We rent robots to hotels, trade fairs and office lobbies. We need a two-armed reception robot on wheels that greets standing visitors, walks them to a room, and takes or hands over parcels, badges and drinks at a counter or a low table.

Hirers are not trained. Units ride in vans, get bumped by luggage and are wiped down after every hire, so nothing may hang out to snag, and damage must be quick to repair at our depot. They work indoors at 10 to 35 °C on hard floors, ramps included, and must stop short of a stair edge. When the stop button is pressed, no arm may drop and the robot may not roll, yet staff must still be able to free a person who is caught. Our chargers and spare packs are 48 V.

| Need | Target or limit |
|---|---|
| Volume | 100 a year |
| Price to us | at most 60,000 dollars |
| Height | 1.4 to 1.8 m |
| Floor space | within 500 x 500 mm |
| Doorway, arms down | 800 mm clear |
| Mass | at most 85 kg |
| Load in either hand, arm stretched out level | 5 kg |
| Reach from the shoulder to the grip | at least 700 mm |
| Surfaces served | 700 to 1,100 mm high |
| Objects held | up to 80 mm across |
| Speed on the level | 0.8 m/s |
| Ramp | 1:12, driving and parked |
| Running time | 8 h at 160 W average |
| Emergency stop | ISO 13850 |
| Exchange of one arm | 1 h, one technician |

## Design

**Five kilograms at arm's length**

The load in the hand sizes almost everything, so I start there. I put the shoulder 1,267 mm up, the elbow 280 mm below it, the wrist 252 mm further and the grip 270 mm beyond that. The straight arm then reaches 803 mm.

Does it need a lift in the body? At a 700 mm table the grip is 567 mm below the shoulder, which leaves 569 mm of forward reach, or 348 mm beyond the front of the base. A lifting column would add a guide, a drive and a sliding skin for heights that nobody asks for. The price limit settles it: the column is fixed.

Held level, the payload asks 5 x 9.81 x 0.803 = 39 N m of the shoulder. I estimate the arm at 8.2 kg with its centre 0.31 m out, which adds 25 N m, so the shoulder needs 64.3 N m. The same sum gives about 39 N m for the upper-arm twist with the elbow bent square, 35.5 at the elbow, and 15.6 at the wrist pitch and the forearm twist. The tool roll sees little, because the load hangs on its axis.

I choose seven axes an arm, so that the elbow can swing clear of a counter while the hand stays put. Each joint is a cartridge of frameless motor, strain-wave gear, spring-applied brake, two encoders and driver board. Four sizes cover all fourteen axes, which keeps tooling and spares affordable:

- **Shoulder pitch and roll:** 0.58 N m x 160 x 0.7 efficiency = 65 N m. The gear's mean rating is 64, and the driver limits the joint's peak to 100. A 100:1 gear would give only 41, and the next smaller motor at 160:1 only 50.
- **Upper-arm twist and elbow:** 0.45 x 120 x 0.75 = 40.5 N m, on a gear good for 51.
- **Forearm twist and wrist pitch:** 0.23 x 120 x 0.65 = 17.9 N m, on a gear good for 27.
- **Tool roll:** the same motor at 100:1, rated 14 N m.

Each gear carries its link on its own crossed-roller bearing. The links are 7075, milled hollow from the solid. At 100 robots a year a casting tool would not pay, and milling gives true bores for the cartridges. I estimate the links' thin cheeks at under 145 MPa, to be proved by a load test.

The cables run inside, and so do the touch pads' thin leads, which would snag if they lay along the fingers. Each goes through a hole in the fingertip, lies bonded in a groove of the outer finger link, on the side that faces the inner one, and enters the palm through the block that both hinge on. At either end of the groove it has 6 mm of slack for the finger's swing. Every joint has an 8 mm bore, and the trunk is four loose strands, because one jacketed cable would not twist as easily. The four joints that turn 340° each get a service loop of loose coils.

The gripper has one finger against two, driven by a gear motor and a fine lead screw, which should hold the grip without power. The pads open from 0 to 90 mm. With 600 N on the nut they press with about 70 N, so 5 kg stays put at a friction of 49 / (2 x 70) = 0.35, which silicone pads should exceed.

**Standing still on a small base**

Two hub motors steer and drive. They need steady floor pressure, and the body needs a firm stance. If I fixed the drive wheels and sprung the casters at 21 N/mm, a laden arm would tip the body about the wheel axle by 64 / (2 x 21,000 x (0.219² + 0.120²)) = 0.024 rad, or 1.4°, and the hand would sink about 20 mm. So I do the reverse: the body stands on four unsprung swivel casters, and each drive wheel trails on a sprung rocker. The spring's 190 N acts 70 mm behind the pivot and the wheel sits 133 mm behind it, which gives 100 N at the tyre, or 135 N with the wheel's own weight.

At a friction of 0.6 the two tyres can pull 162 N, and the motors' rated 5 N m gives 143 N. The 1:12 ramp asks 746 / 12 = 62 N. The wheel brakes hold 4 / 0.07 x 2 = 114 N. From 1 m/s on the level they stop the robot in about 0.35 m, and the four cliff sensors look 0.47 m beyond the casters. Down the ramp it would take 76 / 2 / (114 - 62) = 0.73 m, so the controller holds the speed there to 0.5 m/s, from which it takes 0.18 m.

Sideways the stance is narrowest. With the casters swivelled inward the wheel line lies 129 mm out, so the robot tips at 746 x 0.129 = 96 N m. A laden arm held out sideways asks 69. The weight therefore goes low: a 12 mm steel chassis plate of about 12 kg, with the 12 kg battery lying on it.

Above the base, four posts carry a steel deck, and the lidar looks round through the 38 mm gap between base and skirt. The column is an 80 mm square 6063 extrusion, 958 mm long, with screw ports in its corners and the main loom inside. Taken as a plain 5 mm tube, it bends 0.3 mm under 70 N m. A milled 16 mm yoke on top takes both arms.

The head turns on two bearings, so the yaw servo only has to turn it. A second servo nods it.

**A skin for a hundred a year**

An injection tool for a skirt panel 740 mm tall would be paid off over too few robots. I vacuum-form the skirt's and the chest's panels in ABS, 2.6 mm thick with 2° of draft, in front and back halves. The small covers are printed, filled and painted, so a scuffed one can be replaced without holding stock. Most covers come off with screws.

**Stopping, and letting go**

The stop button on the back opens two contactors and two relays. The relays cut the line that feeds the gate drivers and the brakes, so all fourteen arm joints and both wheels lock without any software. The shoulder brake holds 0.6 x 160 = 96 N m. Three buttons below it lift the brakes of either arm or of the wheels while they are held. They have their own fuse on the battery, so they work with the drives dead. When the pack is switched off or empty, a 0.7 Ah buffer battery on the column takes over. An arm's brakes draw 39 W, so it lasts 48 x 0.7 / 39 = 0.86 h.

A freed arm sinks under its load. The release line therefore also turns on the lower transistors of each joint's driver, which short the motor's windings. If the shoulder's motor loses 30 W at its rated torque, 5 kg at full reach sink at 0.40 x 30 / 0.58² / 160 = 0.22 rad/s, or 0.18 m/s at the hand, by the shoulder alone. The elbow and the wrist are freed too. Where they can fold downward, and if their motors lose 25 and 20 W, they add 0.30 x 25 / 0.45² / 120 x 0.522 = 0.16 and 0.13 x 20 / 0.23² / 120 x 0.27 = 0.11 m/s. That makes 0.45 m/s, so somebody must bear the hand before the button is pressed. This must be measured, and a label by the buttons, not drawn yet, must warn of it.

The buttons do not open the gripper, so its lead screw ends in a 16 mm knob between the fingers. Loosening a full grip takes 600 N x 2.5 mm x (0.21 - 0.13) = 0.12 N m, and the gear motor may add 0.1, so thumb and finger push the rim with 0.22 / 0.016 = 14 N each. One turn opens the pads by about 15 mm.

**Going together and coming apart**

The base is built first: posts, casters, wheel units from below, cover, battery. Then come deck and column, waist band, buffer battery, computer, fans, yoke and skirt. Each arm is built on its own lug and lowered onto the yoke. One of the lug's two dowels drops into a round hole and the other into a slot, so scatter in their spacing cannot jam them. Two M6 screws and the plugs on the yoke complete it. Neck, head and chest panels close the robot.

To change an arm, the chest panels come off and the neck plate is lifted, because it ties the two lugs together. To change the battery, the hatch, the skirt's back and one bracket come off.

**What the brief gets**

- Height: met, 1,605 mm.
- Floor space: met by the base, about 420 x 430 mm.
- Doorway: met, 570 mm over the hands.
- Mass: 76.5 kg estimated, to be weighed.
- 5 kg at full reach: met by the arm, 64.3 N m against a peak of 100, and against 96 on the brake, which spares the motor in long holds. The gear's mean rating of 64 weights torque by speed, so a still hold adds 64.3³ x 0 = 0 to it. The stance is to be tested, as below.
- Reach: met, 803 mm.
- Surfaces: met by the straight-arm reach at 700 and at 1,100 mm.
- Objects: met, 90 mm.
- Speed: met, 1.0 m/s with the arms in; the controller holds it to 0.3 m/s while they are stretched out.
- Ramp: met with the arms in, 143 N to drive and 114 N to hold, against 62.
- Running time: met on paper by a new pack, 48 V x 30 Ah / 160 W = 9 h. Faded to the usual 80% it gives 7.2 h, so it must be replaced by 89% or grow. The arm brakes alone would draw 78 W at full voltage, so the controller must hold them lifted at half.
- Stair edge, emergency stop to ISO 13850 and arm exchange: to be tested. The stop button still lacks its yellow background, and a moving laden arm's run-on must be worked out.
- Price: not costed, which must be done before release. The fixed column, the four shared joint sizes and the formed and printed skins serve it.
- 48 V chargers and packs: met in voltage; the packs' size and plug must be asked of the buyer.
- Heat, wiping, vans and knocks: not shown. The joints' heat at 35 °C must be worked out, the open microphone ports need a membrane, the base needs lashing points, and the skins must be tried with cleaner and luggage.

Some weak spots remain. Both arms may not be stretched out laden at once; the controller limits their joint moment to 65 N m forward and 40 sideways or backward. With one laden arm stretched out sideways the far casters would lift a few millimetres before the sprung wheel reaches its stop. That starts at (746 - 2 x 135) x 0.129 = 61 N m, hence the 40; 5 kg at full reach stays in front, which the buyer has yet to accept. There the front casters stand 159 mm ahead of the middle and the drive wheels 207 mm behind them, so the rear casters lift at 746 x 0.159 - 270 x 0.207 = 63 N m. The arm asks 49 x (0.803 - 0.159) + 25 = 57, which is too near for a guessed centre of mass and must be tested. Both arms out with 1.9 kg in one hand reach the limit of 65 and ask 19 x (0.803 - 0.159) + 50 = 62, which is nearer still. Braking with the 5 kg out adds 114 N at the height of the centre of mass, which lifts the rear casters above (63 - 57) / 114 = 0.05 m, so surely. The tyres then lose load, and with it grip, so the brakes alone should not tip the robot over, but the laden hand dips. The front casters must move forward, or the base must stand still meanwhile. The 50 mm casters climb edges of a few millimetres, not a 20 mm sill; whether any site calls for larger ones is a question for the buyer. A contact strip round the front of the bumper ledge brakes the wheels at a touch, but from 1 m/s the robot still runs on by about 0.35 m, so the lidar and cameras must slow it first. Software must keep the chin off the shoulders and the hands off the skirt. The gears' slim cases are made to order, so they will set the lead time.

design.py (build123d, millimetres) builds the pieces and their assembly, and ends with product, the parts list, where each made piece names the folder of its shop programs. Its other words: bodies: what moves as one, the first standing still; joins: how the copies of a body hold; joints: a tree, each at 0 in the pose drawn; stops: copies that meet at the end of a range; loops: pins that close a linkage; couples: gears, screws, belts and cables; rolls: how it runs on the floor; springs: their two ends; cables: drawn only; order: each copy with the way it comes from, and how far; show: about six seconds of the product at work; along: threaded on before the wire is fixed; yearly: how many are made in a year; spec: the ratings, loads, sizes and flows of such a product; drives: what moves each axis; tools: tool points with their payload. Part 1 of 5:

FILE: design.py
"""Two-armed wheeled service humanoid: differential base, fixed column in a ribbed skirt, two seven-axis arms with three-finger grippers, pan-tilt head."""
import math
from bisect import bisect
from collections import defaultdict, namedtuple
from functools import cache

from build123d import *


# Skins. A row is: height, half width, front, back, fullness (2 an ellipse, 7 nearly square), and, for an egg-shaped section, its widest line.
TORSO = ((242, 196, -198, 198, 7.5), (285, 188, -190, 190, 6.5), (380, 173, -175, 175, 4.6), (456, 161, -162, 162, 3.6), (532, 148, -149, 149, 3),
         (608, 136, -137, 137, 2.6), (710, 126, -126, 126, 2.3), (805, 122, -120, 120, 2.2), (935, 122, -118, 117, 2.2), (1020, 124, -119, 115, 2.2),
         (1090, 132, -124, 111, 2.3), (1165, 142, -129, 106, 2.4), (1220, 153, -128, 101, 2.35), (1267, 163, -118, 97, 2.2), (1300, 160, -102, 91, 2.1),
         (1325, 132, -84, 83, 2.1), (1347, 99, -64, 72, 2.1), (1363, 68, -48, 60, 2))
COLLAR = ((1285, 72, -101, 58, 2.4), (1300, 72, -94, 58, 2.4), (1318, 70, -75, 57, 2.3), (1335, 67, -56, 56, 2.2), (1350, 63, -44, 55, 2.1), (1359, 59, -40, 53, 2))
HEAD = ((1388, 17, -83, -54, 2), (1395, 30, -91, -36, 2.1), (1410, 43, -97, -12, 2.2), (1440, 58, -103, 32, 2.2), (1475, 70, -106, 68, 2.2),
        (1515, 76, -105, 88, 2.2), (1550, 74, -98, 86, 2.2), (1578, 61, -80, 72, 2.1), (1596, 40, -54, 47, 2), (1605, 13, -20, 14, 2))
ROOT_SKIN = ((-123, 36, -36, 36, 2), (-84, 36, -36, 36, 2), (-74, 36.5, -36, 36, 2.05), (-62, 40.5, -36, 36, 2.3), (-50, 45, -35.5, 35.5, 3), (-36, 48, -35, 35, 4), (-8, 48, -34, 34, 4))
UPPER_SKIN = ((18.5, 46, -53, 22, 3.4, -6), (34, 46, -58, 13, 4, -15), (50, 43.5, -64, 7, 3.2, -24), (72, 38.5, -71, 2, 2.5, -33), (100, 36, -73, -1, 2, -37), (156, 36, -73, -1, 2, -37))
ELBOW_SKIN = ((-116, 32, -51, 13, 2), (-50, 32, -51, 13, 2), (-20, 32, -51, 13, 2.1), (17.5, 33, -52, 11, 2.3))
FOREARM_SKIN = ((8, 42, -28, 28, 4), (30, 42, -29, 29, 4), (50, 37, -30.5, 30.5, 2.9), (68, 33, -31.5, 31.5, 2.2), (85, 32, -32, 32, 2), (135, 32, -32, 32, 2))
SHELL_WALL, COVER_WALL, SLIM_WALL, FORM_DRAFT, SEAM, BOND = 2.6, 2, 1.6, 2, 0.2, 0.1  # the covers below the elbow have the slim wall
RIB_FIRST, RIB_PITCH, RIB_COUNT, RIB_DEPTH = 365, 27, 20, 2.6
HEM_Z, CHEST_TOP = TORSO[0][0], TORSO[-1][0]
BAND_LOW, BAND_HIGH, BAND_SPAN, BAND_LIP = (938, 982), (962, 1018), 115, 16  # edges of the waist band: at the front, at the sides
NECKLINE_WIDTH, NECKLINE_Z, NECKLINE_RADIUS, NECKLINE_RIM = 100, 1300, 22, 17
VISOR_EDGE = ((0, 1398), (22, 1400), (36, 1411), (47, 1430), (59, 1462), (68, 1500), (69, 1535), (60, 1567), (38, 1585), (0, 1591))
JAW_TOP = ((-52, 1426), (-44, 1444), (-33, 1480), (-17, 1507), (10, 1515), (100, 1517))
SKULL_GROOVE = (1522, 12, 1, 12)  # round the back, above the jaw trim: lower edge, height, depth, front end
JAW_BOTTOM = ((-62, 1384), (-47, 1402), (-27, 1426), (-2, 1456), (35, 1476), (100, 1486))

# Base
BASE_WIDTH, BASE_LENGTH, BASE_CORNER, BASE_BOTTOM, BASE_TOP, BASE_EDGE, BASE_LEAN = 402, 406, 62, 31, 204, 9, 5
BUMPER_TOP, BUMPER_PROUD = 98, 9
BUMPER_SWITCH, BUMPER_LEAD = (10, 58, 92, -165), (-100, -210.5, 86)  # thickness, lower and upper edge, rear ends; where its lead enters the cover
ARCH_TOP, ARCH_FRONT, ARCH_BACK, ARCH_PROUD, NOTCH_HALF, NOTCH_TOP = 157, -42, 138, 3, 100, 38
PANEL_WIDTH, PANEL_LOW, PANEL_HIGH, PANEL_DEPTH, BASE_CAMERA_Z = 272, 110, 190, 8, 136
CHASSIS_Z, CHASSIS_THICK, CHASSIS_WIDTH, CHASSIS_ENDS, CHASSIS_CORNER = 66, 12, 388, (-204, 197), 55
CHASSIS_TOP = CHASSIS_Z + CHASSIS_THICK
WHEEL_D, WHEEL_WIDTH, WHEEL_X, WHEEL_Y, AXLE_D, AXLE_LENGTH, AXLE_FLAT, AXLE_BOSS_TOP = 140, 44, 171, (ARCH_FRONT + ARCH_BACK) / 2, 16, 24, 7, 91
WHEEL_BAY, ROCKER_BAY, BASE_SCREW_X = (146, -32, 128), (106, 9, 76), 90  # inner, front and back edge of each bay
FRONT_CASTER, REAR_CASTER, CASTER_D, CASTER_TRAIL, CASTER_HOLES, CASTER_PLATE = (141, -171), (141, 168), 50, 12, 38, 51
CASTER_NOTCH = (66, 44, 147)  # in the cover's back, where the rear casters swivel: width, top, middle
# The body stands on four rigid casters. Each drive wheel trails on a sprung rocker, which presses it down with 135 N whatever the arms carry
ROCKER_X, ROCKER_THICK, ROCKER_TOP, PIVOT_Y, PIVOT_Z, PIVOT_D, PIVOT_HEAD, PIVOT_BUSH, PIVOT_WASHER = 132, 30, 59, -85, 48, 16, (20, 3), (18, 12, 24, 1), (22, 6.6, 2)
STOP_REACH, STOP_PIN_D, STOP_ROOM = 36, 8, 12.5
SPRING_Y, SPRING_FLOOR, SPRING_POCKET, SPRING_CAP, SPRING_CAP_HOLES = -15, 40, 20, (26, 46), 34
SPRING_D, SPRING_WIRE, SPRING_COILS, SPRING_FREE = 19, 2.8, 7, 47  # 21 N/mm: 190 N as it stands, 100 at the lower stop and 280 at the upper one
BLOCK_WIDTH, BLOCK_ENDS, BLOCK_LOW, BLOCK_GRIP = 44, (-109, -37), 34, 25
BLOCK_HOLES, BLOCK_PINS, BLOCK_PIN_DEPTH = ((-14, -67), (14, -67), (0, -101)), (-63, -85), 6
FRONT_POST, REAR_POST, POST_D, POST_NECK = (146, -158), (128, 94), 22, 14
CLIFF, CLIFF_TILT, CLIFF_SPLAY = (105, 165), 25, 25  # they see the floor 470 beyond the casters; the brakes stop the base in 350
DECK_Z, DECK_THICK, DECK_WIDTH = 246, 8, 364
DECK_TOP = DECK_Z + DECK_THICK
BATTERY, BRACKET_WIDTH, BRACKET_FOOT, BATTERY_PAD, GUIDE_D, GUIDE_Y = (212, 290, 112), 110, 26, (100, 40, 3), 6, (-124, 98)
HATCH, HATCH_GAP, HATCH_SCREWS, POWER_BUTTON = (244, 116, 3), 0.4, (231, 80), (-75, 35, 16)  # button: place and thread
HATCH_Z = CHASSIS_TOP + (HATCH[1] - HATCH_GAP) / 2
LIDAR_Y, LIDAR_HOLES, LOOM_X, LOOM_Y, LOOM_D, LEAD_WAY = -120, 42, 126, 130, 26, 12
CHARGE_BLOCK, CONTACT, CONTACT_X = (100, 36), (30, 20), 24
RAIL_X, RAIL_HALF, RAIL_SCREW_Y, HEM_SCREW = 165, 40, (14, 32), (22, 269)
POWER_BOARD, POWER_BOARD_Y, POWER_BOARD_HOLES, POWER_BOARD_MIDDLE, STANDOFF = (170, 110), 101, (160, 100), 40, 8

# Column and chest
COLUMN, COLUMN_PORTS, COLUMN_WALL = 80, 60, 5
SHOULDER_X, SHOULDER_Z, SHOULDER_HOLE = 228, 1267, 80
YOKE_Z, YOKE_THICK, YOKE_WIDTH, YOKE_HOLE, LUG_THICK, LUG_SCREW_Y = 1212, 16, 70, 44, 18, 25
COLUMN_PIN, LUG_PIN_Y = (35.5, 25), 17.5  # two dowels at each end of the column and under each lug
NECK_PLATE_Z, NECK_PLATE_THICK = 1302, 5
BAND_HUB_Z, TRAY_THICK, COMPUTER_Z, COMPUTER, COMPUTER_HOLES = 1000, 3, 1122, (110, 52), 96
CHEST_CAMERA_Z, BEZEL_FRONT, BEZEL_POST = 1216, -132, (52, 1195)
SONAR_PLACES, SONAR_PITCH, SONAR_D, SONAR_WINDOW = ((-120.5, 1009), (-193.5, 296)), 27, 14, (25.2, 52.2)
SPEAKER_Y, SPEAKER_Z, SPEAKER_D, SPEAKER_RIM, STOP_Z, STOP_HOLE = -35, 1070, 40, 36, 1240, 22.5
RELEASE_Z, RELEASE_PITCH, RELEASE_HOLE, RELEASE_GRIP = 1188, 30, 16.5, 3.2  # three buttons under the stop button lift the brakes of either arm or of the wheels while they are held
FAN, FAN_HOLES, FAN_X, FAN_Z, FAN_Y, VENT = 60, 50, 33, 1130, 68, (50, 6, 10, 6)  # vent: length, width, pitch, count

# Neck and head
PITCH_Z, BALL_R, NECK_D, NECK_RIM, HEAD_DECK_Z, HEAD_CAMERA = 1378, 41, 90, 1386, 1421, (-55, 1510)
SERVO, SERVO_AXIS, HORN_D, HORN_PCD, HORN_THICK = (28.5, 46.5, 34), 11.25, 20.5, 16, 2
SERVO_HOLES = [(x, y) for x in (-11, 11) for y in (14, 32)]
YOKE_BRACKET_TOP, HEAD_SCREW_X, SKULL_SCREW, COLLAR_FOOT_X = 1406, 10, (20, 1528), 56
NECK_HOUSING, NECK_BEARING_Z, NECK_SCREWS, SPINDLE_FLANGE, SPINDLE_BORES, BALL_SCREWS = (52, 24), (3.5, 17), (20, 42), 6, (21, 11), (16, 40)  # from the neck plate
SHEET, BEND_R = 2, 2

# Arms, from the shoulder's centre; y points backward
UPPER_ARM, ELBOW_BACK, FOREARM, FOREARM_FORWARD, TOOL_FORWARD = 280, 37, 252, 19, 58
SHOULDER_BARREL, ELBOW_BARREL, WRIST_BARREL = (78, 98, 53), (70, 94, 49), (65, 86, 40)  # diameter, width over the fork, gap in the fork; the widths and the wrist's diameter take gear, motor, brake, cable guard and cheek
SHOULDER_NECK, SHOULDER_CUFF, SHOULDER_CAP, ROLL_RANGE = 66, 77, (54, 0.5), (-10, 150)  # the cap is a sunk disc on each lobe
CABLE_SLOT, GROOVE_DEPTH, GROOVE_STEP, PILOT_D, DOWEL_D, CUTTER_R = 7, 3, (7, 5.5), 14, 3, 5.2  # the step: length, depth

# Joint modules, from the face between gear and housing, +z toward the output
Module = namedtuple("Module", "name size d body gear cup ratio pcd screw bolts bolt_length keeper motor stator stator_length magnet brake wall")  # bolts, keeper: their angles; brake: diameter, length, diameter of its nose
LARGE_BRAKE, SMALL_BRAKE = (45, 12, 33), (38, 14, 31)
SIZE_20 = Module("20", 20, 70, 58, 33, 25, 160, 34, 5, tuple(60 + 22.5 * k for k in range(16) if k % 8 not in (1, 7)), 40, 82.5, "20", 55, 22.5, 39, LARGE_BRAKE, 35.5)
SIZE_17 = Module("17", 17, 62, 50, 30, 22.5, 120, 27, 5, tuple(30 * k for k in range(12) if k % 6 != 3), 40, 90, "17", 47, 22.5, 34, LARGE_BRAKE, 35.5)
SIZE_14 = Module("14", 14, 55, 43, 27, 20, 100, 25, 4, tuple(range(30, 360, 60)), 35, 0, "14", 40, 18, 29, SMALL_BRAKE, 33)
SHORT_17 = SIZE_14._replace(name="17 short", size=17, d=60, cup=12.5, ratio=120)  # a short-cup gear on the motor, brake and output face of size 14
FLANGE, SPIGOT, GEAR_SHOULDER, CUP_Z, CUP_WALL, OUTPUT_THREAD, KEEPER_THREAD, KEEPER_SUNK = 4, 2.5, 4.5, -1, 0.6, 9, 6, 0.05
STATOR_Z, END_WINDING, STATOR_LEDGE, LEAD_NOTCH = -3, 2.5, 0.6, (15.5, 4.4)  # the brake's notch: radius of its floor, width
ROTOR_RIM, ROTOR_HUB = 3, 7  # depth of the magnets with their iron; length of the hub
BRAKE_PCD, BRAKE_SCREW_SUNK, BRAKE_THREAD, BRAKE_PILOT, BRAKE_NOSE, NOSE_WALL = 34, (4.2, 3.5), 6, 3, 3, 1.5
ROTOR_BEARING, NECK_BEARING, BEARING_LIP, WASHER_HEIGHT = (15, 24, 5, 17.9), (25, 37, 7, 28.8), 21.5, 0.5  # 6802 and 6805: bore, outside, width, inner ring
BEARING_BORE, BEARING_D, BEARING_WIDTH, _ = ROTOR_BEARING
SHAFT_D, SHAFT_BORE, SHAFT_NOSE, SHAFT_TAIL, SHAFT_COLLAR, SHAFT_FLAT, WAVE_Z = 17, 11, 7, 1.8, (19, 1.5), 0.6, 0
TUBE_D, TUBE_BORE, TUBE_PLAY, TUBE_SEAT, TUBE_BUSH = 10, 8, 0.05, 24, (12, 6)
REAR_WALL, RING_ROOM, RING_ROOM_D, LEAD_HOLE, LEAD_R = 1, 4, 27, 3.8, 17.1
CODE_DISC, OUTPUT_RING, OUTPUT_RING_GAP = (26, 17.5, 3.1), (16.5, 9.5, 2), 1.3  # outside, bore, length; the disc runs 1.5 and the ring 0.4 from its sensor
DRIVER_D, DRIVER_BORE, DRIVER_PCD, DRIVER_LAND, PCB = 42, 9, 37, (5.2, 1.5), 1.6
GUARD_D, GUARD_ROOM, GUARD_THICK, GUARD_POST = 42.6, 4, 1.2, 5

# Gripper, from the tool flange
PALM, PALM_CORNER, PALM_WALL, PALM_ROOF, PALM_FLOOR, PALM_SCREWS = (114, 58, 66), 5, 3, 7, 5, (104, 48)
PALM_THIN_WALL, PALM_THIN_ROOF, PALM_RIB, PALM_FILLET, PALM_RIB_FILLET = 2, 3, 38, 17, 9.5  # the front wall stays thick for the camera's screws, and the roof as a rib under the tool flange
KNUCKLE, NUT_POCKET, MOTOR_PCD = (94, 52, 21), (31, 46.4), 21
KNUCKLE_RECESS, KNUCKLE_RECESS_X = (27, 48, 2.5), 31.5  # in the floor, on both sides of the motor
KNUCKLE_WELLS, KNUCKLE_WELL_DEPTH = ((-1, 13, 24), (1, -4, 4)), 23  # beyond the ends of the fingers' pins: side, from and to in y
CRANK_PIVOT, LINK_OFFSET, FINGER_LINK, LINK_WIDTH, LINK_THICK, PIN_D = (24, -82), (14, 4), 55, 9, 8, 4
FINGERS = ((-1, 0), (1, -16), (1, 16))  # side, y
FINGER_ANGLE, FINGER_SHUT, FINGER_OPEN, LEVER_ANGLE, NUT_PIN_X, SCREW_LEAD = 6, -10.5, 39.5, 14.5, 11.5, 2
TIP_LENGTH, TIP_WIDTH, PAD_X, PAD = 60, 15, -14, (3, 13, 30)
HAND_CAMERA, HAND_CAMERA_AT, HAND_CAMERA_TILT, MOUNT_SCREW = (36, 34, 22), (-50.5, -68), 20, (12, -36)

CLEARANCE = {2: 2.4, 2.5: 2.9, 3: 3.4, 4: 4.5, 5: 5.5, 6: 6.6, 8: 9}
CAP_HEAD = {2: 3.8, 2.5: 4.5, 3: 5.5, 4: 7, 5: 8.5, 6: 10, 8: 13}
PILOT_HOLE, CLINCH_HOLE, SLIP, PRESS, PLAY, LEAD_IN = 2.3, 4.2, 0.02, 0.04, 0.2, 0.4
PIN_SEAT, PIVOT_SEAT, GUIDE_SEAT, STOP_SEAT = PIN_D - 0.02, PIVOT_D - 0.03, GUIDE_D - 0.02, STOP_PIN_D - 0.02  # reamed undersize for m6 dowels
PIN_FIT, PIN_LENGTH = PIN_D + 0.03, 14
PIN_SLOT = PIN_D + 0.6  # length of the slot for the second dowel of a pair
INSERT_GAP, INSERT_END_GAP = 0.2, 0.4  # between a printed insert and its window, for paint and glue: along its sides, at its ends
DOWN, UP = (Align.CENTER, Align.CENTER, Align.MAX), (Align.CENTER, Align.CENTER, Align.MIN)
X, Y, Z = Vector(1, 0, 0), Vector(0, 1, 0), Vector(0, 0, 1)
SIDES, HALF_POINTS = (1, -1), 32


# ---------------------------------------------------------------- places and common features

def facing(origin, normal, x_dir=None):
    """A place whose +z is the normal."""
    return Plane(origin=origin, x_dir=x_dir, z_dir=normal).location


def on_circle(pcd, count, start=0, z=0):
    return [Pos(pcd / 2 * math.cos(a), pcd / 2 * math.sin(a), z) for a in (math.radians(start + 360 * k / count) for k in range(count))]


def corners(width, length, z=0):
    return [Pos(i * width / 2, j * length / 2, z) for i in SIDES for j in SIDES]


def within(place, places):
    return [place * p for p in places]


def lifted(places, height):
    return [p * Pos(0, 0, height) for p in places]


def under(places, depth=0):
    """The same places, for screws that come from below."""
    return [p * Pos(0, 0, -depth) * Rot(180, 0, 0) for p in places]


def holes(places, d, depth):
    """Holes that start at each place and run along its -z."""
    with Locations(*places):
        Cylinder(d / 2, depth, align=DOWN, mode=Mode.SUBTRACT)


def bosses(places, d, depth):
    with Locations(*places):
        Cylinder(d / 2, depth, align=DOWN)


def pin_seats(places, d, depth):
    """Blind reamed holes that end in the drill's point."""
    holes(places, d, depth)
    with Locations(*lifted(places, -depth)):
        Cone(0, 0.4 * d, d / 4, align=DOWN, mode=Mode.SUBTRACT)


def dowel_slot(hole, slot, depth):
    """A round hole places a piece on the first dowel of a pair; this slot, which points at the hole, only clocks it."""
    plane = Plane(origin=slot.position, x_dir=hole.position - slot.position, z_dir=Z)
    extrude(rounded(plane, PIN_SLOT, PIN_FIT, PIN_FIT / 2), -depth, mode=Mode.SUBTRACT)


def countersinks(places, d, depth):
    """For ISO 10642 screws whose heads lie flush with each place."""
    holes(places, CLEARANCE[d], depth)
    with Locations(*places):
        Cone(d / 2, 1.12 * d, 0.62 * d, align=DOWN, mode=Mode.SUBTRACT)
        Cylinder(1.12 * d, 1, align=UP, mode=Mode.SUBTRACT)


def lead_in(place, d):
    """The chamfer at a bore's mouth."""
    with Locations(place):
        Cone(d / 2 - LEAD_IN, d / 2 + LEAD_IN, 2 * LEAD_IN, align=DOWN, mode=Mode.SUBTRACT)


def block(x, y, z, mode=Mode.ADD):
    """A box between the given pairs of coordinates."""
    with Locations((min(x), min(y), min(z))):
        Box(abs(x[1] - x[0]), abs(y[1] - y[0]), abs(z[1] - z[0]), align=Align.MIN, mode=mode)


def barrel(d, x0, x1, mode=Mode.ADD, edge=0):
    """A cylinder about X, with rounded edges if asked."""
    drum = Solid.make_cylinder(d / 2, x1 - x0, Plane.YZ.offset(x0).rotated((135, 0, 0)))
    add(drum.fillet(edge, drum.edges().filter_by(GeomType.CIRCLE)) if edge else drum, mode=mode)


def outline(plane, points):
    """A closed sketch through corners (u, v) or (u, v, radius)."""
    with BuildSketch(plane) as sketch:
        area = sum(a[0] * b[1] - b[0] * a[1] for a, b in zip(points, [*points[1:], points[0]]))
        Polygon(*[p[:2] for p in (points if area > 0 else points[::-1])], align=None)
        for u, v, *radius in points:
            if radius:
                fillet(sketch.vertices().sort_by_distance((u, v, 0))[0], radius[0])
    return sketch.sketch


def rounded(plane, width, length, radius, at=(0, 0)):
    with BuildSketch(plane) as sketch:
        with Locations(at):
            if 2 * radius < min(width, length):
                RectangleRounded(width, length, radius)
            else:
                SlotOverall(max(width, length), 2 * radius, rotation=0 if width > length else 90)
    return sketch.sketch


def turned(points, mode=Mode.ADD):
    """Revolves (radius, z) corners about Z."""
    revolve(outline(Plane.XZ, points), Axis.Z, mode=mode)


def ring(outer, inner, z0, z1, mode=Mode.ADD):
    turned([(inner / 2, z0), (outer / 2, z0), (outer / 2, z1), (inner / 2, z1)], mode)


def strip(plane, points):
    """The section of a bent sheet, from the corners of its middle line."""
    way = [(Vector(*b) - Vector(*a)).normalized() for a, b in zip(points, points[1:])]
    left = [Vector(-w.Y, w.X) * SHEET / 2 for w in way]
    edges = []
    for side in SIDES:
        bends = [(*tuple(Vector(*p) + (left[k] + left[k + 1]) * side)[:2], BEND_R + SHEET * (way[k].cross(way[k + 1]).Z * side < 0)) for k, p in enumerate(points[1:-1])]
        edges += [tuple(Vector(*points[0]) + left[0] * side)[:2], *bends, tuple(Vector(*points[-1]) + left[-1] * side)[:2]][::side]
    return outline(plane, edges)


def front_plane(y):
    """Sketches on it are drawn in (x, z), and extrude toward the front."""
    return Plane.XZ.offset(-y)


# ---------------------------------------------------------------- lofted skins

def blend(rows, z):
    """The row at height z, on curves that pass through the given rows and never overshoot them."""
    k = min(max(bisect([r[0] for r in rows], z) - 1, 0), len(rows) - 2)
    rate = lambda i: [(b - a) / (rows[i + 1][0] - rows[i][0]) for a, b in zip(rows[i], rows[i + 1])]
    slope = lambda i: [2 * p * q / (p + q) if p * q > 0 else 0 for p, q in zip(rate(max(i - 1, 0)), rate(min(i, len(rows) - 2)))]
    h = rows[k + 1][0] - rows[k][0]
    t = min(max((z - rows[k][0]) / h, 0), 1)
    past = z - rows[k][0] - t * h
    return [(1 + 2 * t) * (1 - t) ** 2 * a + t * (1 - t) ** 2 * h * p + t * t * (3 - 2 * t) * b + t * t * (t - 1) * h * q + past * (q if t else p)
            for a, b, p, q in zip(rows[k], rows[k + 1], slope(k), slope(k + 1))]


def rib(z, turn):
    """How deep the skirt is drawn in between its ribs, which fade toward the sides."""
    count, fade = (z - RIB_FIRST) / RIB_PITCH, min(max(-math.sin(turn), 0) / 0.6, 1)
    return RIB_DEPTH * math.sin(math.pi * count) ** 2 * fade ** 2 * (3 - 2 * fade) if 0 < count < RIB_COUNT else 0


def skin_point(rows, z, turn):
    """The torso is widest at y = 0, where its halves part, and leans in from there by the draft."""
    _, half, front, back, n, *widest = blend(rows, z)
    mid = 0 if rows is TORSO else widest[0] if widest else (front + back) / 2
    lean, sunk = (math.tan(math.radians(FORM_DRAFT)), rib(z, turn)) if rows is TORSO else (0, 0)
    c, s = math.cos(turn), math.sin(turn)
    r = (abs(c) ** n + abs(s) ** n) ** (-1 / n)
    y = r * s * (back - mid if s > 0 else mid - front)
    return Vector(r * c * (half - lean * abs(y) * abs(r * c) ** 2) - sunk * c, mid + y - sunk * s, z)


def skin_normal(rows, z, turn):
    along = skin_point(rows, z, turn + 1e-3) - skin_point(rows, z, turn - 1e-3)
    return along.cross(skin_point(rows, z + 0.1, turn) - skin_point(rows, z - 0.1, turn)).normalized()


def under_skin(rows, z, turn, wall):
    """The point at height z that lies a wall's thickness under the skin."""
    at, out = z, Vector()
    for _ in range(3 if wall else 0):
        out = skin_normal(rows, at, turn)
        at = z + wall * out.Z
    p = skin_point(rows, at, turn) - out * wall
    return Vector(p.X, p.Y, z)


def half_section(rows, z, wall, side, count=HALF_POINTS):
    """Points round the front (-1) or back (1) of the torso, closer together at the corners."""
    turns = [math.pi * (k / count + (side < 0)) for k in range(count + 1)]
    points = [under_skin(rows, z, t + math.sin(4 * t) / 12, wall) for t in turns]
    return [Vector(p.X, 0, z) if k in (0, count) else p for k, p in enumerate(points)]


@cache
def body(rows, wall=0, z0=None, z1=None, step=10, side=0):
    """The solid under the skin between two heights: whole, or its front (-1) or back (1) half."""
    z0, z1 = rows[0][0] if z0 is None else z0, rows[-1][0] if z1 is None else z1
    levels, wires, count = max(round((z1 - z0) / step), 4), [], 36
    for k in range(levels + 1):
        share = k / levels - (rows is HEAD) * math.sin(2 * math.pi * k / levels) / 8
        z = z0 + (z1 - z0) * share
        if rows is TORSO:
            halves = [Edge.make_spline(half_section(rows, z, wall, s), parameters=list(range(HALF_POINTS + 1))) for s in ([side] if side else SIDES)]
            wires.append(Wire([halves[0], Edge.make_line(halves[0] @ 1, halves[0] @ 0) if side else halves[1]]))
        else:
            points = [under_skin(rows, z, 2 * math.pi * (i / count + 0.26), wall) for i in range(count)]
            wires.append(Wire([Edge.make_spline(points, periodic=True, parameters=list(range(count + 1)))]))
    return Solid.make_loft(wires)


def on_torso(z, x=None, y=None, side=1):
    """The place on the torso's skin at height z and at x (on the back) or y (on that side); +z points out."""
    low, high = (0, math.pi) if y is None else (-math.pi / 2, math.pi / 2)
    for _ in range(30):
        turn = (low + high) / 2
        p = skin_point(TORSO, z, turn)
        low, high = (turn, high) if (p.X > x if y is None else p.Y < y) else (low, turn)
    turn = turn if side > 0 else math.pi - turn
    out = skin_normal(TORSO, z, turn)
    return facing(skin_point(TORSO, z, turn), out, Z.cross(out))


# ---------------------------------------------------------------- joint module

def flange_bolts(m, z):
    return [on_circle(m.d - 6, 1, angle, z)[0] for angle in m.bolts]


def flange_thread(m):
    return m.bolt_length - m.gear + GEAR_SHOULDER - FLANGE + 2.5


def output_bolts(m, z):
    return on_circle(m.pcd, 4, 45, z)


def housing_end(m):
    return -m.wall - REAR_WALL - RING_ROOM


def driver_screws(z):
    return within(Rot(180, 0, 0), on_circle(DRIVER_PCD, 3, 60, -z))


def brake_screws(z):
    return within(Rot(180, 0, 0), on_circle(BRAKE_PCD, 3, 0, -z)[1:])


def keeper_screws(m, z):
    """Two screws from behind the flange keep gear and housing together, in the link and out of it."""
    return under(on_circle(m.d - 6, 2, m.keeper, z))


def stator_end(m):
    return STATOR_Z - m.stator_length


def stack_end(m):
    return stator_end(m) + END_WINDING


def magnet_end(m):
    """The rear face of the magnet ring's hub; the shaft's collar lies under its rim."""
    return stack_end(m) + SHAFT_COLLAR[1]


def bearing_end(m):
    return WASHER_HEIGHT - m.wall


def tube_length(m):
    return TUBE_SEAT - housing_end(m) - OUTPUT_RING_GAP


def shaft_end(m):
    return bearing_end(m) - SHAFT_TAIL


def brake_seat(m):
    """Both ends of the shaft's flat for the brake disc."""
    return bearing_end(m) + BEARING_WIDTH, m.brake[1] - m.wall


def housing_section(m):
    """The brake sits in a pilot on the floor, and the stator's laminations on a ledge."""
    end, seat, lead = housing_end(m), stack_end(m), BRAKE_PILOT - m.wall
    spigot, outer, stator, ledge, pilot = m.d / 2 - 7, m.body / 2 - SLIP, m.stator / 2 + SLIP, m.stator / 2 - STATOR_LEDGE, m.brake[0] / 2 + SLIP
    mouth = m.body / 2 - 1
    return [(spigot + 0.3, 0), (m.d / 2 - 0.3, 0), (m.d / 2, -0.3), (m.d / 2, -FLANGE), (outer, -FLANGE), (outer, end + DRIVER_LAND[1] + 0.3), (outer - 0.3, end + DRIVER_LAND[1]), (outer - 0.3, end),
            (RING_ROOM_D / 2, end), (RING_ROOM_D / 2, end + RING_ROOM), (BEARING_LIP / 2, end + RING_ROOM), (BEARING_LIP / 2, -m.wall), (pilot, -m.wall), (pilot, lead), (ledge, lead + ledge - pilot),
            (ledge, seat), (stator, seat), (stator, stator - mouth - SPIGOT), *[(r, -SPIGOT) for r in sorted({mouth, spigot})], (spigot, -0.3)]


def make_housing(m):
    """The driver board stands on three lands, so that none of its copper touches the housing."""
    end, (land_d, land_height) = housing_end(m), DRIVER_LAND
    with BuildPart() as housing:
        turned(housing_section(m))
        with BuildSketch(Plane.XY.offset(end)):
            Circle(m.d / 2)
            with Locations(*[Pos(p.position) for p in driver_screws(0)]):
                Circle(land_d / 2, mode=Mode.SUBTRACT)
        extrude(amount=land_height, mode=Mode.SUBTRACT)
        holes(flange_bolts(m, 0), CLEARANCE[3], FLANGE)
        countersinks(keeper_screws(m, KEEPER_SUNK - FLANGE), 2, FLANGE)
        holes(driver_screws(end), 2, 7)
        holes([Pos(LEAD_R, 0, -m.wall)], LEAD_HOLE, REAR_WALL + RING_ROOM)
        holes(brake_screws(end), CLEARANCE[2], REAR_WALL + RING_ROOM)
        holes(brake_screws(end), *BRAKE_SCREW_SUNK)
    return housing.part


def shaft_section(m):
    """The magnet ring stops on a collar, and the rear bearing on a shoulder."""
    journal, seat, bore, end, (bush_d, bush_length) = BEARING_BORE / 2, SHAFT_D / 2 - SLIP, SHAFT_BORE / 2, shaft_end(m), TUBE_BUSH
    collar, stop, back, shoulder = SHAFT_COLLAR[0] / 2, magnet_end(m), magnet_end(m) - SHAFT_COLLAR[1], brake_seat(m)[0]
    return [(bore, SHAFT_NOSE), (journal - 0.3, SHAFT_NOSE), (journal, SHAFT_NOSE - 0.3), (journal, STATOR_Z), (seat - 0.3, STATOR_Z), (seat, STATOR_Z - 0.3),
            (seat, stop), (collar, stop), (collar, back), (seat, back), (seat, shoulder + 0.3), (seat - 0.3, shoulder), (journal, shoulder), (journal, end + 0.3), (journal - 0.3, end),
            (bush_d / 2 + 0.3, end), (bush_d / 2, end + 0.3), (bush_d / 2, end + bush_length), (bore, end + bush_length)]


def make_rotor_shaft(m):
    with BuildPart() as shaft:
        turned(shaft_section(m))
        block((BEARING_BORE / 2 - SHAFT_FLAT, SHAFT_D), (-SHAFT_D, SHAFT_D), (WAVE_Z, SHAFT_NOSE), Mode.SUBTRACT)  # drives the wave generator
        block((SHAFT_D / 2 - SHAFT_FLAT, SHAFT_D), (-SHAFT_D, SHAFT_D), brake_seat(m), Mode.SUBTRACT)  # drives the brake disc
    return shaft.part


def make_cable_tube(m):
    """Bonded 16 deep in the gear's output; its far end runs in the rotor shaft's bush, and has a step for the output's code ring."""
    end, (_, seat, length) = -tube_length(m), OUTPUT_RING
    with BuildPart() as tube:
        ring(TUBE_D - TUBE_PLAY, TUBE_BORE, end + length, 0)
        ring(seat - TUBE_PLAY, TUBE_BORE, end, end + length)
    return tube.part


def make_cable_guard():
    """Stands on the driver board of a joint that lies in a fork, and keeps the cables from the lobe that turns over them."""
    top = GUARD_ROOM + GUARD_THICK
    with BuildPart() as guard:
        bosses([Pos(0, 0, top)], GUARD_D, GUARD_THICK)
        bosses(on_circle(DRIVER_PCD, 3, 60, top), GUARD_POST, top)
        countersinks(on_circle(DRIVER_PCD, 3, 60, top), 2, top)
    return guard.part


def make_driver_board():
    with BuildPart() as board:
        ring(DRIVER_D, DRIVER_BORE, 0, PCB)
        holes(on_circle(DRIVER_PCD, 3, 60, PCB), 2.2, PCB)
        extrude(rounded(Plane.XY, 12, 5, 2.5, (DRIVER_D / 2, 0)), PCB, mode=Mode.SUBTRACT)  # the motor's leads come through here
    return board.part


def cup_sizes(m):
    """Radius and end of the gear's cup (its size is its bore in tenths of an inch), radius of the output flange, place of the crossed rollers."""
    return 1.27 * m.size + 0.3, CUP_Z + m.cup, m.d / 2 - 11, m.gear - 4.7


def make_circular_spline(m):
    """The gear's fixed part: rear cover with the input's seal, teeth, and the outer race of its crossed-roller bearing."""
    r, spigot, seal, low, (cup, end, flange, race) = m.d / 2, m.d / 2 - 7 - SLIP, BEARING_BORE / 2 + 0.05, PLAY - SPIGOT, cup_sizes(m)
    with BuildPart() as spline:
        turned([(seal, low), (spigot - 0.3, low), (spigot, low + 0.3), (spigot, 0), (r, 0), (r, m.gear - GEAR_SHOULDER), (r - 6.5, m.gear - GEAR_SHOULDER), (r - 6.5, m.gear - 1),
                (flange + 0.1, m.gear - 1), (flange + 0.1, race + 2.4), (flange + 2.5, race), (flange + 0.1, race - 2.4), (flange + 0.1, end + 0.3), (cup + 0.8, end + 0.3),
                (cup + 0.8, SHAFT_NOSE), (cup + 0.1, SHAFT_NOSE), (cup + 0.1, low + 1), (seal, low + 1)])
        holes(flange_bolts(m, m.gear), CLEARANCE[3], m.gear)
        holes(keeper_screws(m, 0), 2, KEEPER_THREAD)
    return spline.part


def make_flexspline(m):
    """The gear's output: cup, crossed rollers and flange, with a pilot and a dowel, and a hub for the input bearing."""
    (cup, end, flange, race), hub = cup_sizes(m), SHAFT_NOSE + 1
    with BuildPart() as output:
        turned([(cup - CUP_WALL, CUP_Z), (cup, CUP_Z), (cup, end), (flange, end), (flange, race - 2.4), (flange + 2.4, race), (flange, race + 2.4), (flange, m.gear),
                (PILOT_D / 2 - SLIP, m.gear), (PILOT_D / 2 - SLIP, m.gear + 1.2), (PILOT_D / 2 - 0.3, m.gear + 1.5), (TUBE_BORE / 2 + 1.5, m.gear + 1.5), (TUBE_BORE / 2, m.gear),
                (TUBE_BORE / 2, TUBE_SEAT), (TUBE_D / 2, TUBE_SEAT), (TUBE_D / 2, hub + 0.5), (TUBE_D / 2 + 0.5, hub), (SHAFT_D / 2, hub), (SHAFT_D / 2, end - 2.4), (flange, end - 2.4),
                (flange, end - CUP_WALL), (cup - CUP_WALL, end - CUP_WALL)])
        if m is SHORT_17:  # the input bearing reaches into the flange
            ring(BEARING_D + 2, SHAFT_D, hub, hub + BEARING_WIDTH + 1, Mode.SUBTRACT)
        holes(output_bolts(m, m.gear), m.screw, OUTPUT_THREAD)
        bosses([Pos(m.pcd / 2, 0, m.gear + 3)], DOWEL_D - 2 * SLIP, 3)
    return output.part


def make_wave_generator(m):
    d = 2 * (cup_sizes(m)[0] - CUP_WALL - 0.1)
    with BuildPart() as cam:
        ring(d, BEARING_BORE + SLIP, CUP_Z, SHAFT_NOSE)
        ring(d - 3, d - 8, CUP_Z, CUP_Z + 1, Mode.SUBTRACT)
        ring(BEARING_D, SHAFT_D + 0.06, SHAFT_NOSE, SHAFT_NOSE + 1 + BEARING_WIDTH)
        block((BEARING_BORE / 2 - SHAFT_FLAT + SLIP, SHAFT_D / 2), (-4, 4), (WAVE_Z, SHAFT_NOSE))
    return cam.part


def make_stator(m):
    """Its leads leave through a boss of the potting, which the brake's notch turns to the housing's lead hole."""
    low, r, bore, (floor, width) = stator_end(m), m.stator / 2, m.magnet / 2 + 0.4, LEAD_NOTCH
    back, front = stack_end(m), STATOR_Z - END_WINDING
    with BuildPart() as stator:
        ring(m.stator - 3, m.magnet + 3, low, STATOR_Z)  # winding
        turned([(bore, back), (r - 0.25, back), (r, back + 0.25), (r, front), (bore, front)])  # laminations
        block((floor + PLAY, r - 1.7), (PLAY - width / 2, width / 2 - PLAY), (low - END_WINDING, low))
    return stator.part


def make_magnet_ring(m):
    """The magnets cover the whole stack, on a steel rim with a short hub."""
    rim, bore, back, front = m.magnet / 2 - ROTOR_RIM, SHAFT_D / 2, magnet_end(m), magnet_end(m) + ROTOR_HUB
    with BuildPart() as magnets:
        ring(m.magnet, 2 * rim, stack_end(m), STATOR_Z - 2)
        turned([(bore + LEAD_IN, back), (rim, back), (rim, front), (bore, front), (bore, back + LEAD_IN)])
    return magnets.part


def make_brake_body(d, length, nose):
    """Yoke, coil and armature at the rear, round the seat of the rotor's 6802; the disc runs in a non-magnetic nose, which reaches into the motor's end winding."""
    seat, depth, bore, yoke, (floor, width) = BEARING_D / 2, BEARING_WIDTH + 1.5, SHAFT_D / 2 + 2, length - BRAKE_NOSE, LEAD_NOTCH
    with BuildPart() as brake:
        turned([(seat, 0), (d / 2 - LEAD_IN, 0), (d / 2, LEAD_IN), (d / 2, yoke), (nose / 2, yoke), (nose / 2, length), (bore, length), (bore, depth), (seat, depth)])
        ring(nose - 2 * NOSE_WALL, SHAFT_D, yoke, length - 1, Mode.SUBTRACT)
        holes(brake_screws(0), 2, BRAKE_THREAD)
        block((floor, d), (-width / 2, width / 2), (0, length), Mode.SUBTRACT)
    return brake.part


def make_brake_disc(length, nose):
    hub = (length - 5, length - 0.5)
    with BuildPart() as disc:
        ring(nose - 2 * (NOSE_WALL + PLAY), SHAFT_D, length - 2.9, length - 1.1)
        ring(SHAFT_D + 3, SHAFT_D, *hub)
        block((SHAFT_D / 2 - SHAFT_FLAT + SLIP, SHAFT_D / 2 + 0.6), (-3.4, 3.4), hub)
    return disc.part


def make_motor_encoder_ring():
    """A reflective code disc, read by light, so that the output's magnet in its bore can't disturb it. Its hub stops on the bearing's inner ring."""
    (d, hollow, length), bore, nose = CODE_DISC, BEARING_BORE / 2 + SLIP, ROTOR_BEARING[3] / 2 - 0.15
    with BuildPart() as disc:
        turned([(bore, 0), (nose, 0), (nose, -0.4), (10, -0.4), (10, -2), (d / 2, -2), (d / 2, -length), (hollow / 2, -length), (hollow / 2, -SHAFT_TAIL), (bore, -SHAFT_TAIL)])
    return disc.part


def make_bearing_ring(size, outer):
    bore, d, width, inner = size
    back, race, middle = (d / 2, inner / 2 + 0.05, width / 2) if outer else (bore / 2, inner / 2, width / 2)
    with BuildPart() as piece:
        turned([(back, 0), (race, 0), (race, middle - 0.8), (race - 0.5, middle), (race, middle + 0.8), (race, width), (back, width)])
    return piece.part


def make_ring(outer, inner, length):
    """Washers, bushes and code rings."""
    with BuildPart() as piece:
        ring(outer, inner, 0, length)
    return piece.part


# ---------------------------------------------------------------- arm links (7075, hollowed from the solid)

# Where each module sits: in the shoulder's, the elbow's or the wrist's coordinates, how its output's dowel is clocked and how its housing is turned
Seat = namedtuple("Seat", "module at clock turn")
SHOULDER_PITCH = Seat(SIZE_20, facing((-89, 0, 0), X, Y), 180, 0)
SHOULDER_ROLL = Seat(SIZE_20, facing((0, -1, 0), -Y, X), 90, -60)
UPPER_TWIST = Seat(SIZE_17, facing((0, 0, -97), -Z, X), 90, 180)
ELBOW_PITCH = Seat(SIZE_17, facing((3, 0, 0), X, Y), -62, 0)
FOREARM_TWIST = Seat(SHORT_17, facing((0, -FOREARM_FORWARD, -93), -Z, X), 90, -60)
WRIST_PITCH = Seat(SHORT_17, facing((4.5, 0, 0), X, Y), -90, -30)

TOOL_ROLL = Seat(SIZE_14, facing((0, -TOOL_FORWARD, -61), -Z, X), 0, 0)
IN_FORKS = (SHOULDER_ROLL, ELBOW_PITCH, WRIST_PITCH)
ELBOW_AT = Pos(0, ELBOW_BACK, -UPPER_ARM)
WRIST_AT = Pos(0, -FOREARM_FORWARD, -FOREARM)
SHOULDER_HUB, SHOULDER_LUG, SHOULDER_STEM, CUP_CAP, SMALL_CUP_CAP, DRIVER_WAY, ROOT_SUNK, ROOT_FILLET, ROOT_WINDOW = (60, 9), 20, 19, 7, 6, 10.5, 6, 7.2, (48, 54)
ROOT_CHEEK, ROOT_CUP_TOP, ELBOW_LUG, ELBOW_CUP_TOP, WRIST_LUG, WRIST_CUP_TOP, WRIST_UNDER = 12, -41, 18, -39, 14, 1, -26.5
CUP_FLAT = 3  # depth of the flats that lighten the elbow's and the wrist's cup between their screws
ELBOW_FLAT = SHORT_17.d / 2 - CUP_FLAT

# The two long links: a hub on a twist module, a channel, and a cheek on the next module's output
Spar = namedtuple("Spar", "twist pitch shift hub_d hub_thick half_x half_y web flange cheek post window")  # window: from the cheek's axis to both ends of the cable's way through the web
UPPER_SPAR = Spar(UPPER_TWIST, ELBOW_PITCH, ELBOW_AT, 64, 9, 23, 22, 8.5, 7.5, 11, 90, (50, 60))
FORE_SPAR = Spar(FOREARM_TWIST, WRIST_PITCH, WRIST_AT, 54, 8, 18, 20, 5.3, 5.5, 8.5, 85, (45, 56))
POST_ISLAND, HEAD_ROOM = 8, (2.5, 14)  # room for the hub's screw heads: wall left, height


def output_face(seat):
    return seat.at * Pos(0, 0, seat.module.gear) * Rot(0, 0, seat.clock)


def seat_face(seat):
    return seat.at * Pos(0, 0, -FLANGE)


def spar_top(spar):
    return spar.shift.inverse() * output_face(spar.twist)


def seat_bore(seat, depth):
    """The bore that takes a module's housing, and the tapped holes for its flange."""
    m = seat.module
    holes([seat_face(seat)], m.body, depth)
    lead_in(seat_face(seat), m.body)
    holes(within(seat_face(seat) * Rot(0, 0, seat.turn), flange_bolts(m, 0)), 3, flange_thread(m))


def hub_holes(m, face, thick, sunk=0):
    """Pilot bore, dowel hole and screw holes where a link lies on a module's output."""
    far = face * Pos(0, 0, thick)
    holes([far], PILOT_D, thick)
    lead_in(face * Rot(180, 0, 0), PILOT_D)
    holes([far * Pos(m.pcd / 2, 0, 1)], DOWEL_D, thick + 1)
    holes(within(far, output_bolts(m, 0)), CLEARANCE[m.screw], thick)
    if sunk:
        holes(within(far, output_bolts(m, 0)), CAP_HEAD[m.screw] + 0.5, sunk)


def cheek_way(face, thick, window, under):
    """The cable's way from a cheek's pilot bore: a shallow groove over the neck, and a step down to a window where the link is thick again."""
    outside, (near, far), width = Plane(face * Pos(0, 0, thick)), window, CABLE_SLOT + 1
    for start, depth in ((0, GROOVE_DEPTH), (near - GROOVE_STEP[0], GROOVE_STEP[1]), (near, thick + under)):
        extrude(rounded(outside, far - start + width, width, width / 2, (-(start + far) / 2, 0)), -depth, mode=Mode.SUBTRACT)


def radial(x, y, heights, normals):
    """Places of cover screws on a link: at distance x from its axis, which lies at y."""
    return [facing(Vector(0, y, z) + n * x, n) for n in normals for z in heights]


ROOT_SCREWS, ELBOW_SCREWS, WRIST_SCREWS, SHOULDER_SCREW_X = (-78, -88), (-58, -73), (-12, -50), -51.5


def shoulder_screws(r):
    return [facing((SHOULDER_SCREW_X, 0, s * r), Z * s) for s in SIDES]


def spar_screws(spar):
    top = spar_top(spar).position
    return radial(spar.hub_d / 2, top.Y, [top.Z - spar.hub_thick / 2], (X, -X)) + radial(spar.half_x, top.Y, [spar.post], (X, -X))


def make_shoulder_link():
    (hub_d, hub_thick), face, r = SHOULDER_HUB, output_face(SHOULDER_PITCH), SIZE_20.d / 2
    hub_x, lug_y, stem = face.position.X + hub_thick, seat_face(SHOULDER_ROLL).position.Y, SHOULDER_STEM
    with BuildPart() as link:
        with BuildSketch(front_plane(lug_y)) as lug:
            Circle(r)
            with Locations((hub_x / 2, 0)):
                Rectangle(-hub_x, 2 * stem)
            fillet(lug.vertices().filter_by(lambda v: -r < v.X < -stem and abs(abs(v.Y) - stem) < 0.01), CUTTER_R)
        extrude(amount=-SHOULDER_LUG)
        barrel(hub_d, face.position.X, hub_x)
        seat_bore(SHOULDER_ROLL, SHOULDER_LUG)
        hub_holes(SIZE_20, face, hub_thick)
        holes(within(face, output_bolts(SIZE_20, 100)), DRIVER_WAY, 100 - hub_thick)  # the driver reaches the hub's screws through the ring
        extrude(rounded(front_plane(lug_y), CABLE_SLOT + 2, CABLE_SLOT + 3, 3.2, (hub_x + CABLE_SLOT / 2 + 1, 0)), -SHOULDER_LUG, mode=Mode.SUBTRACT)
        extrude(rounded(front_plane(lug_y + SHOULDER_LUG), 23, CABLE_SLOT + 3, 3.2, (hub_x + 11.5, 0)), 7, mode=Mode.SUBTRACT)
        holes(shoulder_screws(hub_d / 2), 3, 9)
    return link.part


def make_root_link():
    """Carries the upper-arm twist module under the shoulder roll's output."""
    face, r, low = output_face(SHOULDER_ROLL), SIZE_17.d / 2, seat_face(UPPER_TWIST).position.Z
    inner, stem, knee, neck, ledge, disc = face.position.Y, 20, -18, -38, -62, 25
    outer, root = inner - ROOT_CHEEK, -math.sqrt(r * r - stem * stem)
    with BuildPart() as link:
        extrude(outline(front_plane(inner + ROOT_FILLET), [(-disc, disc, disc - 0.5), (disc, disc, disc - 0.5), (disc, -8, 20), (stem, -28, 20), (stem, ROOT_CUP_TOP),
                                                           (-stem, ROOT_CUP_TOP), (-stem, -28, 20), (-disc, -8, 20)]), ROOT_CHEEK + ROOT_FILLET)
        extrude(outline(Plane.YZ, [(inner, r), (inner, ROOT_CUP_TOP, ROOT_FILLET), (0, ROOT_CUP_TOP), (0, r)]), r, both=True, mode=Mode.SUBTRACT)
        with BuildSketch(Plane.XY.offset(ledge)) as foot:
            Circle(r)
            with Locations((0, outer / 2)):
                Rectangle(2 * stem, -outer)
            fillet(foot.vertices().filter_by(lambda v: abs(v.Y - root) < 0.01), 8.5)
        extrude(amount=ROOT_CUP_TOP - ledge)
        extrude(outline(Plane.YZ, [(outer, knee), (outer + 3, neck), (-r, ledge, 7.5), (-r, ledge - 5), (outer - 5, ledge - 5), (outer - 5, knee)]), r, both=True, mode=Mode.SUBTRACT)
        bosses([Pos(0, 0, ledge)], 2 * r, ledge - low)
        seat_bore(UPPER_TWIST, ROOT_CUP_TOP - CUP_CAP - low)
        hub_holes(SIZE_20, face, ROOT_CHEEK, ROOT_SUNK)
        cheek_way(face, ROOT_CHEEK, ROOT_WINDOW, 13)
        holes(radial(r, 0, ROOT_SCREWS, (Y, -Y)), 3, 7)
    return link.part


def spar(s, side_view, front_view):
    top, face, m = spar_top(s), output_face(s.pitch), s.pitch.module
    y, under = top.position.Y, top.position.Z - s.hub_thick
    with BuildPart() as link:
        extrude(outline(Plane.YZ, [(y + s.half_y, under), (y - s.half_y, under), *side_view]), 50, both=True)
        extrude(outline(Plane.XZ, [(s.half_x, under), (-s.half_x, under), *front_view]), 80, both=True, mode=Mode.INTERSECT)
        with BuildSketch(Plane.YZ.offset(s.half_x - s.web)):
            with Locations((y, under / 2)):
                RectangleRounded(2 * (s.half_y - s.flange), under, CUTTER_R)
            with Locations((y, under - HEAD_ROOM[1] / 2)):
                RectangleRounded(2 * (s.half_y - HEAD_ROOM[0]), HEAD_ROOM[1], CUTTER_R)
            with Locations((y, s.post)):
                Circle(POST_ISLAND / 2, mode=Mode.SUBTRACT)
        extrude(amount=-2 * s.half_x, mode=Mode.SUBTRACT)
        bosses([Pos(top.position)], s.hub_d, s.hub_thick)
        hub_holes(s.twist.module, top, s.hub_thick)
        hub_holes(m, face, s.cheek, m.screw)
        cheek_way(face, s.cheek, s.window, 22)
        holes(spar_screws(s), 3, 10)
    return link.part


def cheek_faces(s):
    inner = output_face(s.pitch).position.X
    return inner, inner + s.cheek


def make_upper_arm_link():
    inner, outer = cheek_faces(UPPER_SPAR)
    return spar(UPPER_SPAR, [(-59, 69), (-50, 52, 20), (-34.5, 34, 20), (-23.5, 16, 20), (-22, -4, 20), (-9.5, -31, 22), (31, -9.5, 22), (15.5, 19.5, 20), (0.5, 33, 20), (-15, 70, 20)],
                [(-23, 84), (4, 40), (inner, 40, 10), (inner, -30), (outer, -30), (outer, 14), (outer - 2, 34), (23, 78, 30)])


def make_forearm_link():
    inner, outer = cheek_faces(FORE_SPAR)
    return spar(FORE_SPAR, [(-20, 66), (-15.5, 28, 20), (-22, -20, 18), (22, -20, 18), (15.5, 28, 20), (20, 66)],
                [(-18, 76), (6, 36), (inner, 36, 10), (inner, -25), (outer, -25), (outer, 10), (outer - 2.2, 30), (18, 73, 30)])


def make_elbow_link():
    """Holds the elbow module in a ring and the forearm twist module in a cup."""
    r, cup, y, flat = SIZE_17.d / 2, SHORT_17.d / 2, -FOREARM_FORWARD, -27.5
    face, low = seat_face(ELBOW_PITCH).position.X, seat_face(FOREARM_TWIST).position.Z
    with BuildSketch(Plane.XY.offset(low)) as plan:
        with Locations((0, y)):
            Circle(cup)
            RegularPolygon(ELBOW_FLAT, 6, major_radius=False, rotation=30, mode=Mode.INTERSECT)
    with BuildPart() as link:
        extrude(outline(Plane.YZ.offset(face), [(y - cup, ELBOW_CUP_TOP), (y + cup, ELBOW_CUP_TOP), (y + cup, 0), (-27, 15)]), -ELBOW_LUG)
        extrude(plan.sketch, r - low, mode=Mode.INTERSECT)
        with BuildSketch(Plane.YZ.offset(face)):
            Circle(r)
            with Locations((0, flat - 5)):
                Rectangle(2 * r, 10, mode=Mode.SUBTRACT)
        extrude(amount=-ELBOW_LUG)
        extrude(plan.sketch, ELBOW_CUP_TOP - low)
        seat_bore(ELBOW_PITCH, ELBOW_LUG)
        seat_bore(FOREARM_TWIST, ELBOW_CUP_TOP - SMALL_CUP_CAP - low)
        extrude(rounded(Plane.YZ.offset(-13), CABLE_SLOT + 2, 26, CABLE_SLOT / 2 + 1, (y, -41)), -cup, mode=Mode.SUBTRACT)
        holes(radial(ELBOW_FLAT, y, ELBOW_SCREWS, (X, -X)), 3, 7)
    return link.part


def make_wrist_link():
    """Holds the wrist pitch module in a ring and the tool roll module in a cup in front of it."""
    r, lug_r, y, under = SIZE_14.d / 2, SHORT_17.d / 2, -TOOL_FORWARD, WRIST_UNDER
    face, low = seat_face(WRIST_PITCH).position.X, seat_face(TOOL_ROLL).position.Z
    with BuildPart() as link:
        with BuildSketch(Plane.YZ.offset(face)) as lug:
            Circle(lug_r)
            with Locations((y / 2, (WRIST_CUP_TOP + under) / 2)):
                Rectangle(-y, WRIST_CUP_TOP - under)
            with Locations((0, under - 5)):
                Rectangle(2 * r, 10, mode=Mode.SUBTRACT)
            fillet(lug.vertices().sort_by_distance((-lug_r, WRIST_CUP_TOP, 0))[0], CUTTER_R)
        extrude(amount=-WRIST_LUG)
        with BuildSketch(Plane.XY.offset(under)) as web:
            with Locations((0, y)):
                Circle(r)
            with Locations((face - WRIST_LUG / 2, y * 0.7)):
                Rectangle(WRIST_LUG, -y * 0.6)
            fillet([web.vertices().sort_by_distance((x, y + r - 4, 0))[0] for x in (face - WRIST_LUG, face)], CUTTER_R)
            with Locations((face, y + r)):
                Rectangle(r, r, align=Align.MIN, mode=Mode.SUBTRACT)  # the seat's face runs out to the cup
        extrude(amount=WRIST_CUP_TOP - under)
        bosses([Pos(0, y, under)], 2 * r, under - low)
        for start, top in ((60, under), (240, WRIST_CUP_TOP)):  # the rear flats end under the web
            with Locations((0, y, low)), PolarLocations(r, 2, start, 120):
                Box(2 * CUP_FLAT, r, top - low, align=UP, mode=Mode.SUBTRACT)
        seat_bore(WRIST_PITCH, WRIST_LUG)
        seat_bore(TOOL_ROLL, WRIST_CUP_TOP - SMALL_CUP_CAP - low)
        extrude(rounded(Plane.YZ.offset(-7), 21, CABLE_SLOT + 1, CABLE_SLOT / 2 + 0.5, (-35, -11)), -r, mode=Mode.SUBTRACT)
        holes(radial(r, y, WRIST_SCREWS, (X, -X)), 3, 7)
    return link.part


# ---------------------------------------------------------------- arm covers: half shells

HEAD_SUNK, PAD_D, ELBOW_PADS = 0.3, 10, [ELBOW_SKIN[0][1] - ELBOW_FLAT] * len(ELBOW_SCREWS)


def cover_pads(places, gap):
    """Pads that bear on the link at each place, with the countersink in the skin that lies gap further out."""
    for place, out in zip(places, gap):
        bosses([place * Pos(0, 0, out - 1)], PAD_D, out - 1)
        countersinks([place * Pos(0, 0, out - HEAD_SUNK)], 3, out)


def keep_side(side):
    block((-side * 100, side * SEAM / 2), (-150, 150), (-200, 200), Mode.SUBTRACT)


def neck_room():
    """What the shoulder's neck takes from the root cover when the arm is rolled inward."""
    with BuildPart(mode=Mode.PRIVATE) as room:
        bosses([Rot(s * (90 - ROLL_RANGE[0]), 0, 0) * Pos(0, 0, 60) for s in SIDES], SHOULDER_NECK + 1, 40)
        barrel(SHOULDER_BARREL[0] + 0.6, -50, 50, Mode.SUBTRACT)
    return room.part


def lobe_rim(drum):
    d, width, gap = drum
    with BuildPart(mode=Mode.PRIVATE) as rim:
        ring(d - 0.4, d - 2 * COVER_WALL - 0.4, gap / 2 - 1, width / 2 - 4.5)
    return rim.part


def fork_cover(rows, drum, clear, side, places, gaps, wall=COVER_WALL):
    """A limb that ends in two round lobes about X, with the next link's barrel between them."""
    d, width, gap = drum
    with BuildPart(mode=Mode.PRIVATE) as room:
        add(body(rows, wall, rows[0][0] - 1, rows[-1][0] + 1, 7))
        barrel(d - 2 * wall, wall - width / 2, width / 2 - wall, edge=4)
    with BuildPart() as cover:
        add(body(rows, step=7))
        barrel(d, -width / 2, width / 2, edge=6)
        add(room.part, mode=Mode.SUBTRACT)
        if rows is UPPER_SKIN and side < 0:  # no cheek backs this lobe, so its rim runs all round
            add(Rot(0, -90, 0) * lobe_rim(drum))
        barrel(d + 2 * clear, -gap / 2, gap / 2, Mode.SUBTRACT)
        if rows is ROOT_SKIN:
            block((-gap / 2, gap / 2), (-d, d), (-d / 2, 0), Mode.SUBTRACT)
            add(neck_room(), mode=Mode.SUBTRACT)
            holes([facing((width / 2, 0, 0), X)], *SHOULDER_CAP)
        keep_side(side)
        cover_pads(places, gaps)
        if rows is UPPER_SKIN:  # the skin flares at the lower screw
            holes(lifted(places[1:], gaps[1] + 2), 7, 2)
    return cover.part


def on_side(places, side):
    return [p for p in places if p.position.X * side > 0]


def make_root_cover():
    return fork_cover(ROOT_SKIN, SHOULDER_BARREL, 1, 1, radial(SIZE_17.d / 2, 0, ROOT_SCREWS, [X]), (5, 5))


def spar_gaps(spar, rows):
    return rows[-1][1] - spar.hub_d / 2, rows[-1][1] - spar.half_x


def make_upper_arm_cover(side):
    return fork_cover(UPPER_SKIN, ELBOW_BARREL, 1, side, on_side(spar_screws(UPPER_SPAR), side), spar_gaps(UPPER_SPAR, UPPER_SKIN))


def make_forearm_cover():
    return fork_cover(FOREARM_SKIN, WRIST_BARREL, 3, 1, on_side(spar_screws(FORE_SPAR), 1), spar_gaps(FORE_SPAR, FOREARM_SKIN), SLIM_WALL)


def clear_lobes(drum):
    d, width, gap = drum
    barrel(d + 1, gap / 2 - 0.5, width, Mode.SUBTRACT)
    barrel(d + 1, -width, 0.5 - gap / 2, Mode.SUBTRACT)


def make_elbow_cover(side):
    d, width, gap = ELBOW_BARREL
    with BuildPart() as cover:
        add(body(ELBOW_SKIN))
        barrel(d, -gap / 2 - 1, gap / 2 + 1)
        add(body(ELBOW_SKIN, SLIM_WALL, ELBOW_SKIN[0][0] - 1, ELBOW_SKIN[-1][0] - SLIM_WALL), mode=Mode.SUBTRACT)
        barrel(d - 2 * COVER_WALL, -width, width, Mode.SUBTRACT)
        clear_lobes(ELBOW_BARREL)
        keep_side(side)
        cover_pads(radial(ELBOW_FLAT, -FOREARM_FORWARD, ELBOW_SCREWS, [X * side]), ELBOW_PADS)
    return cover.part
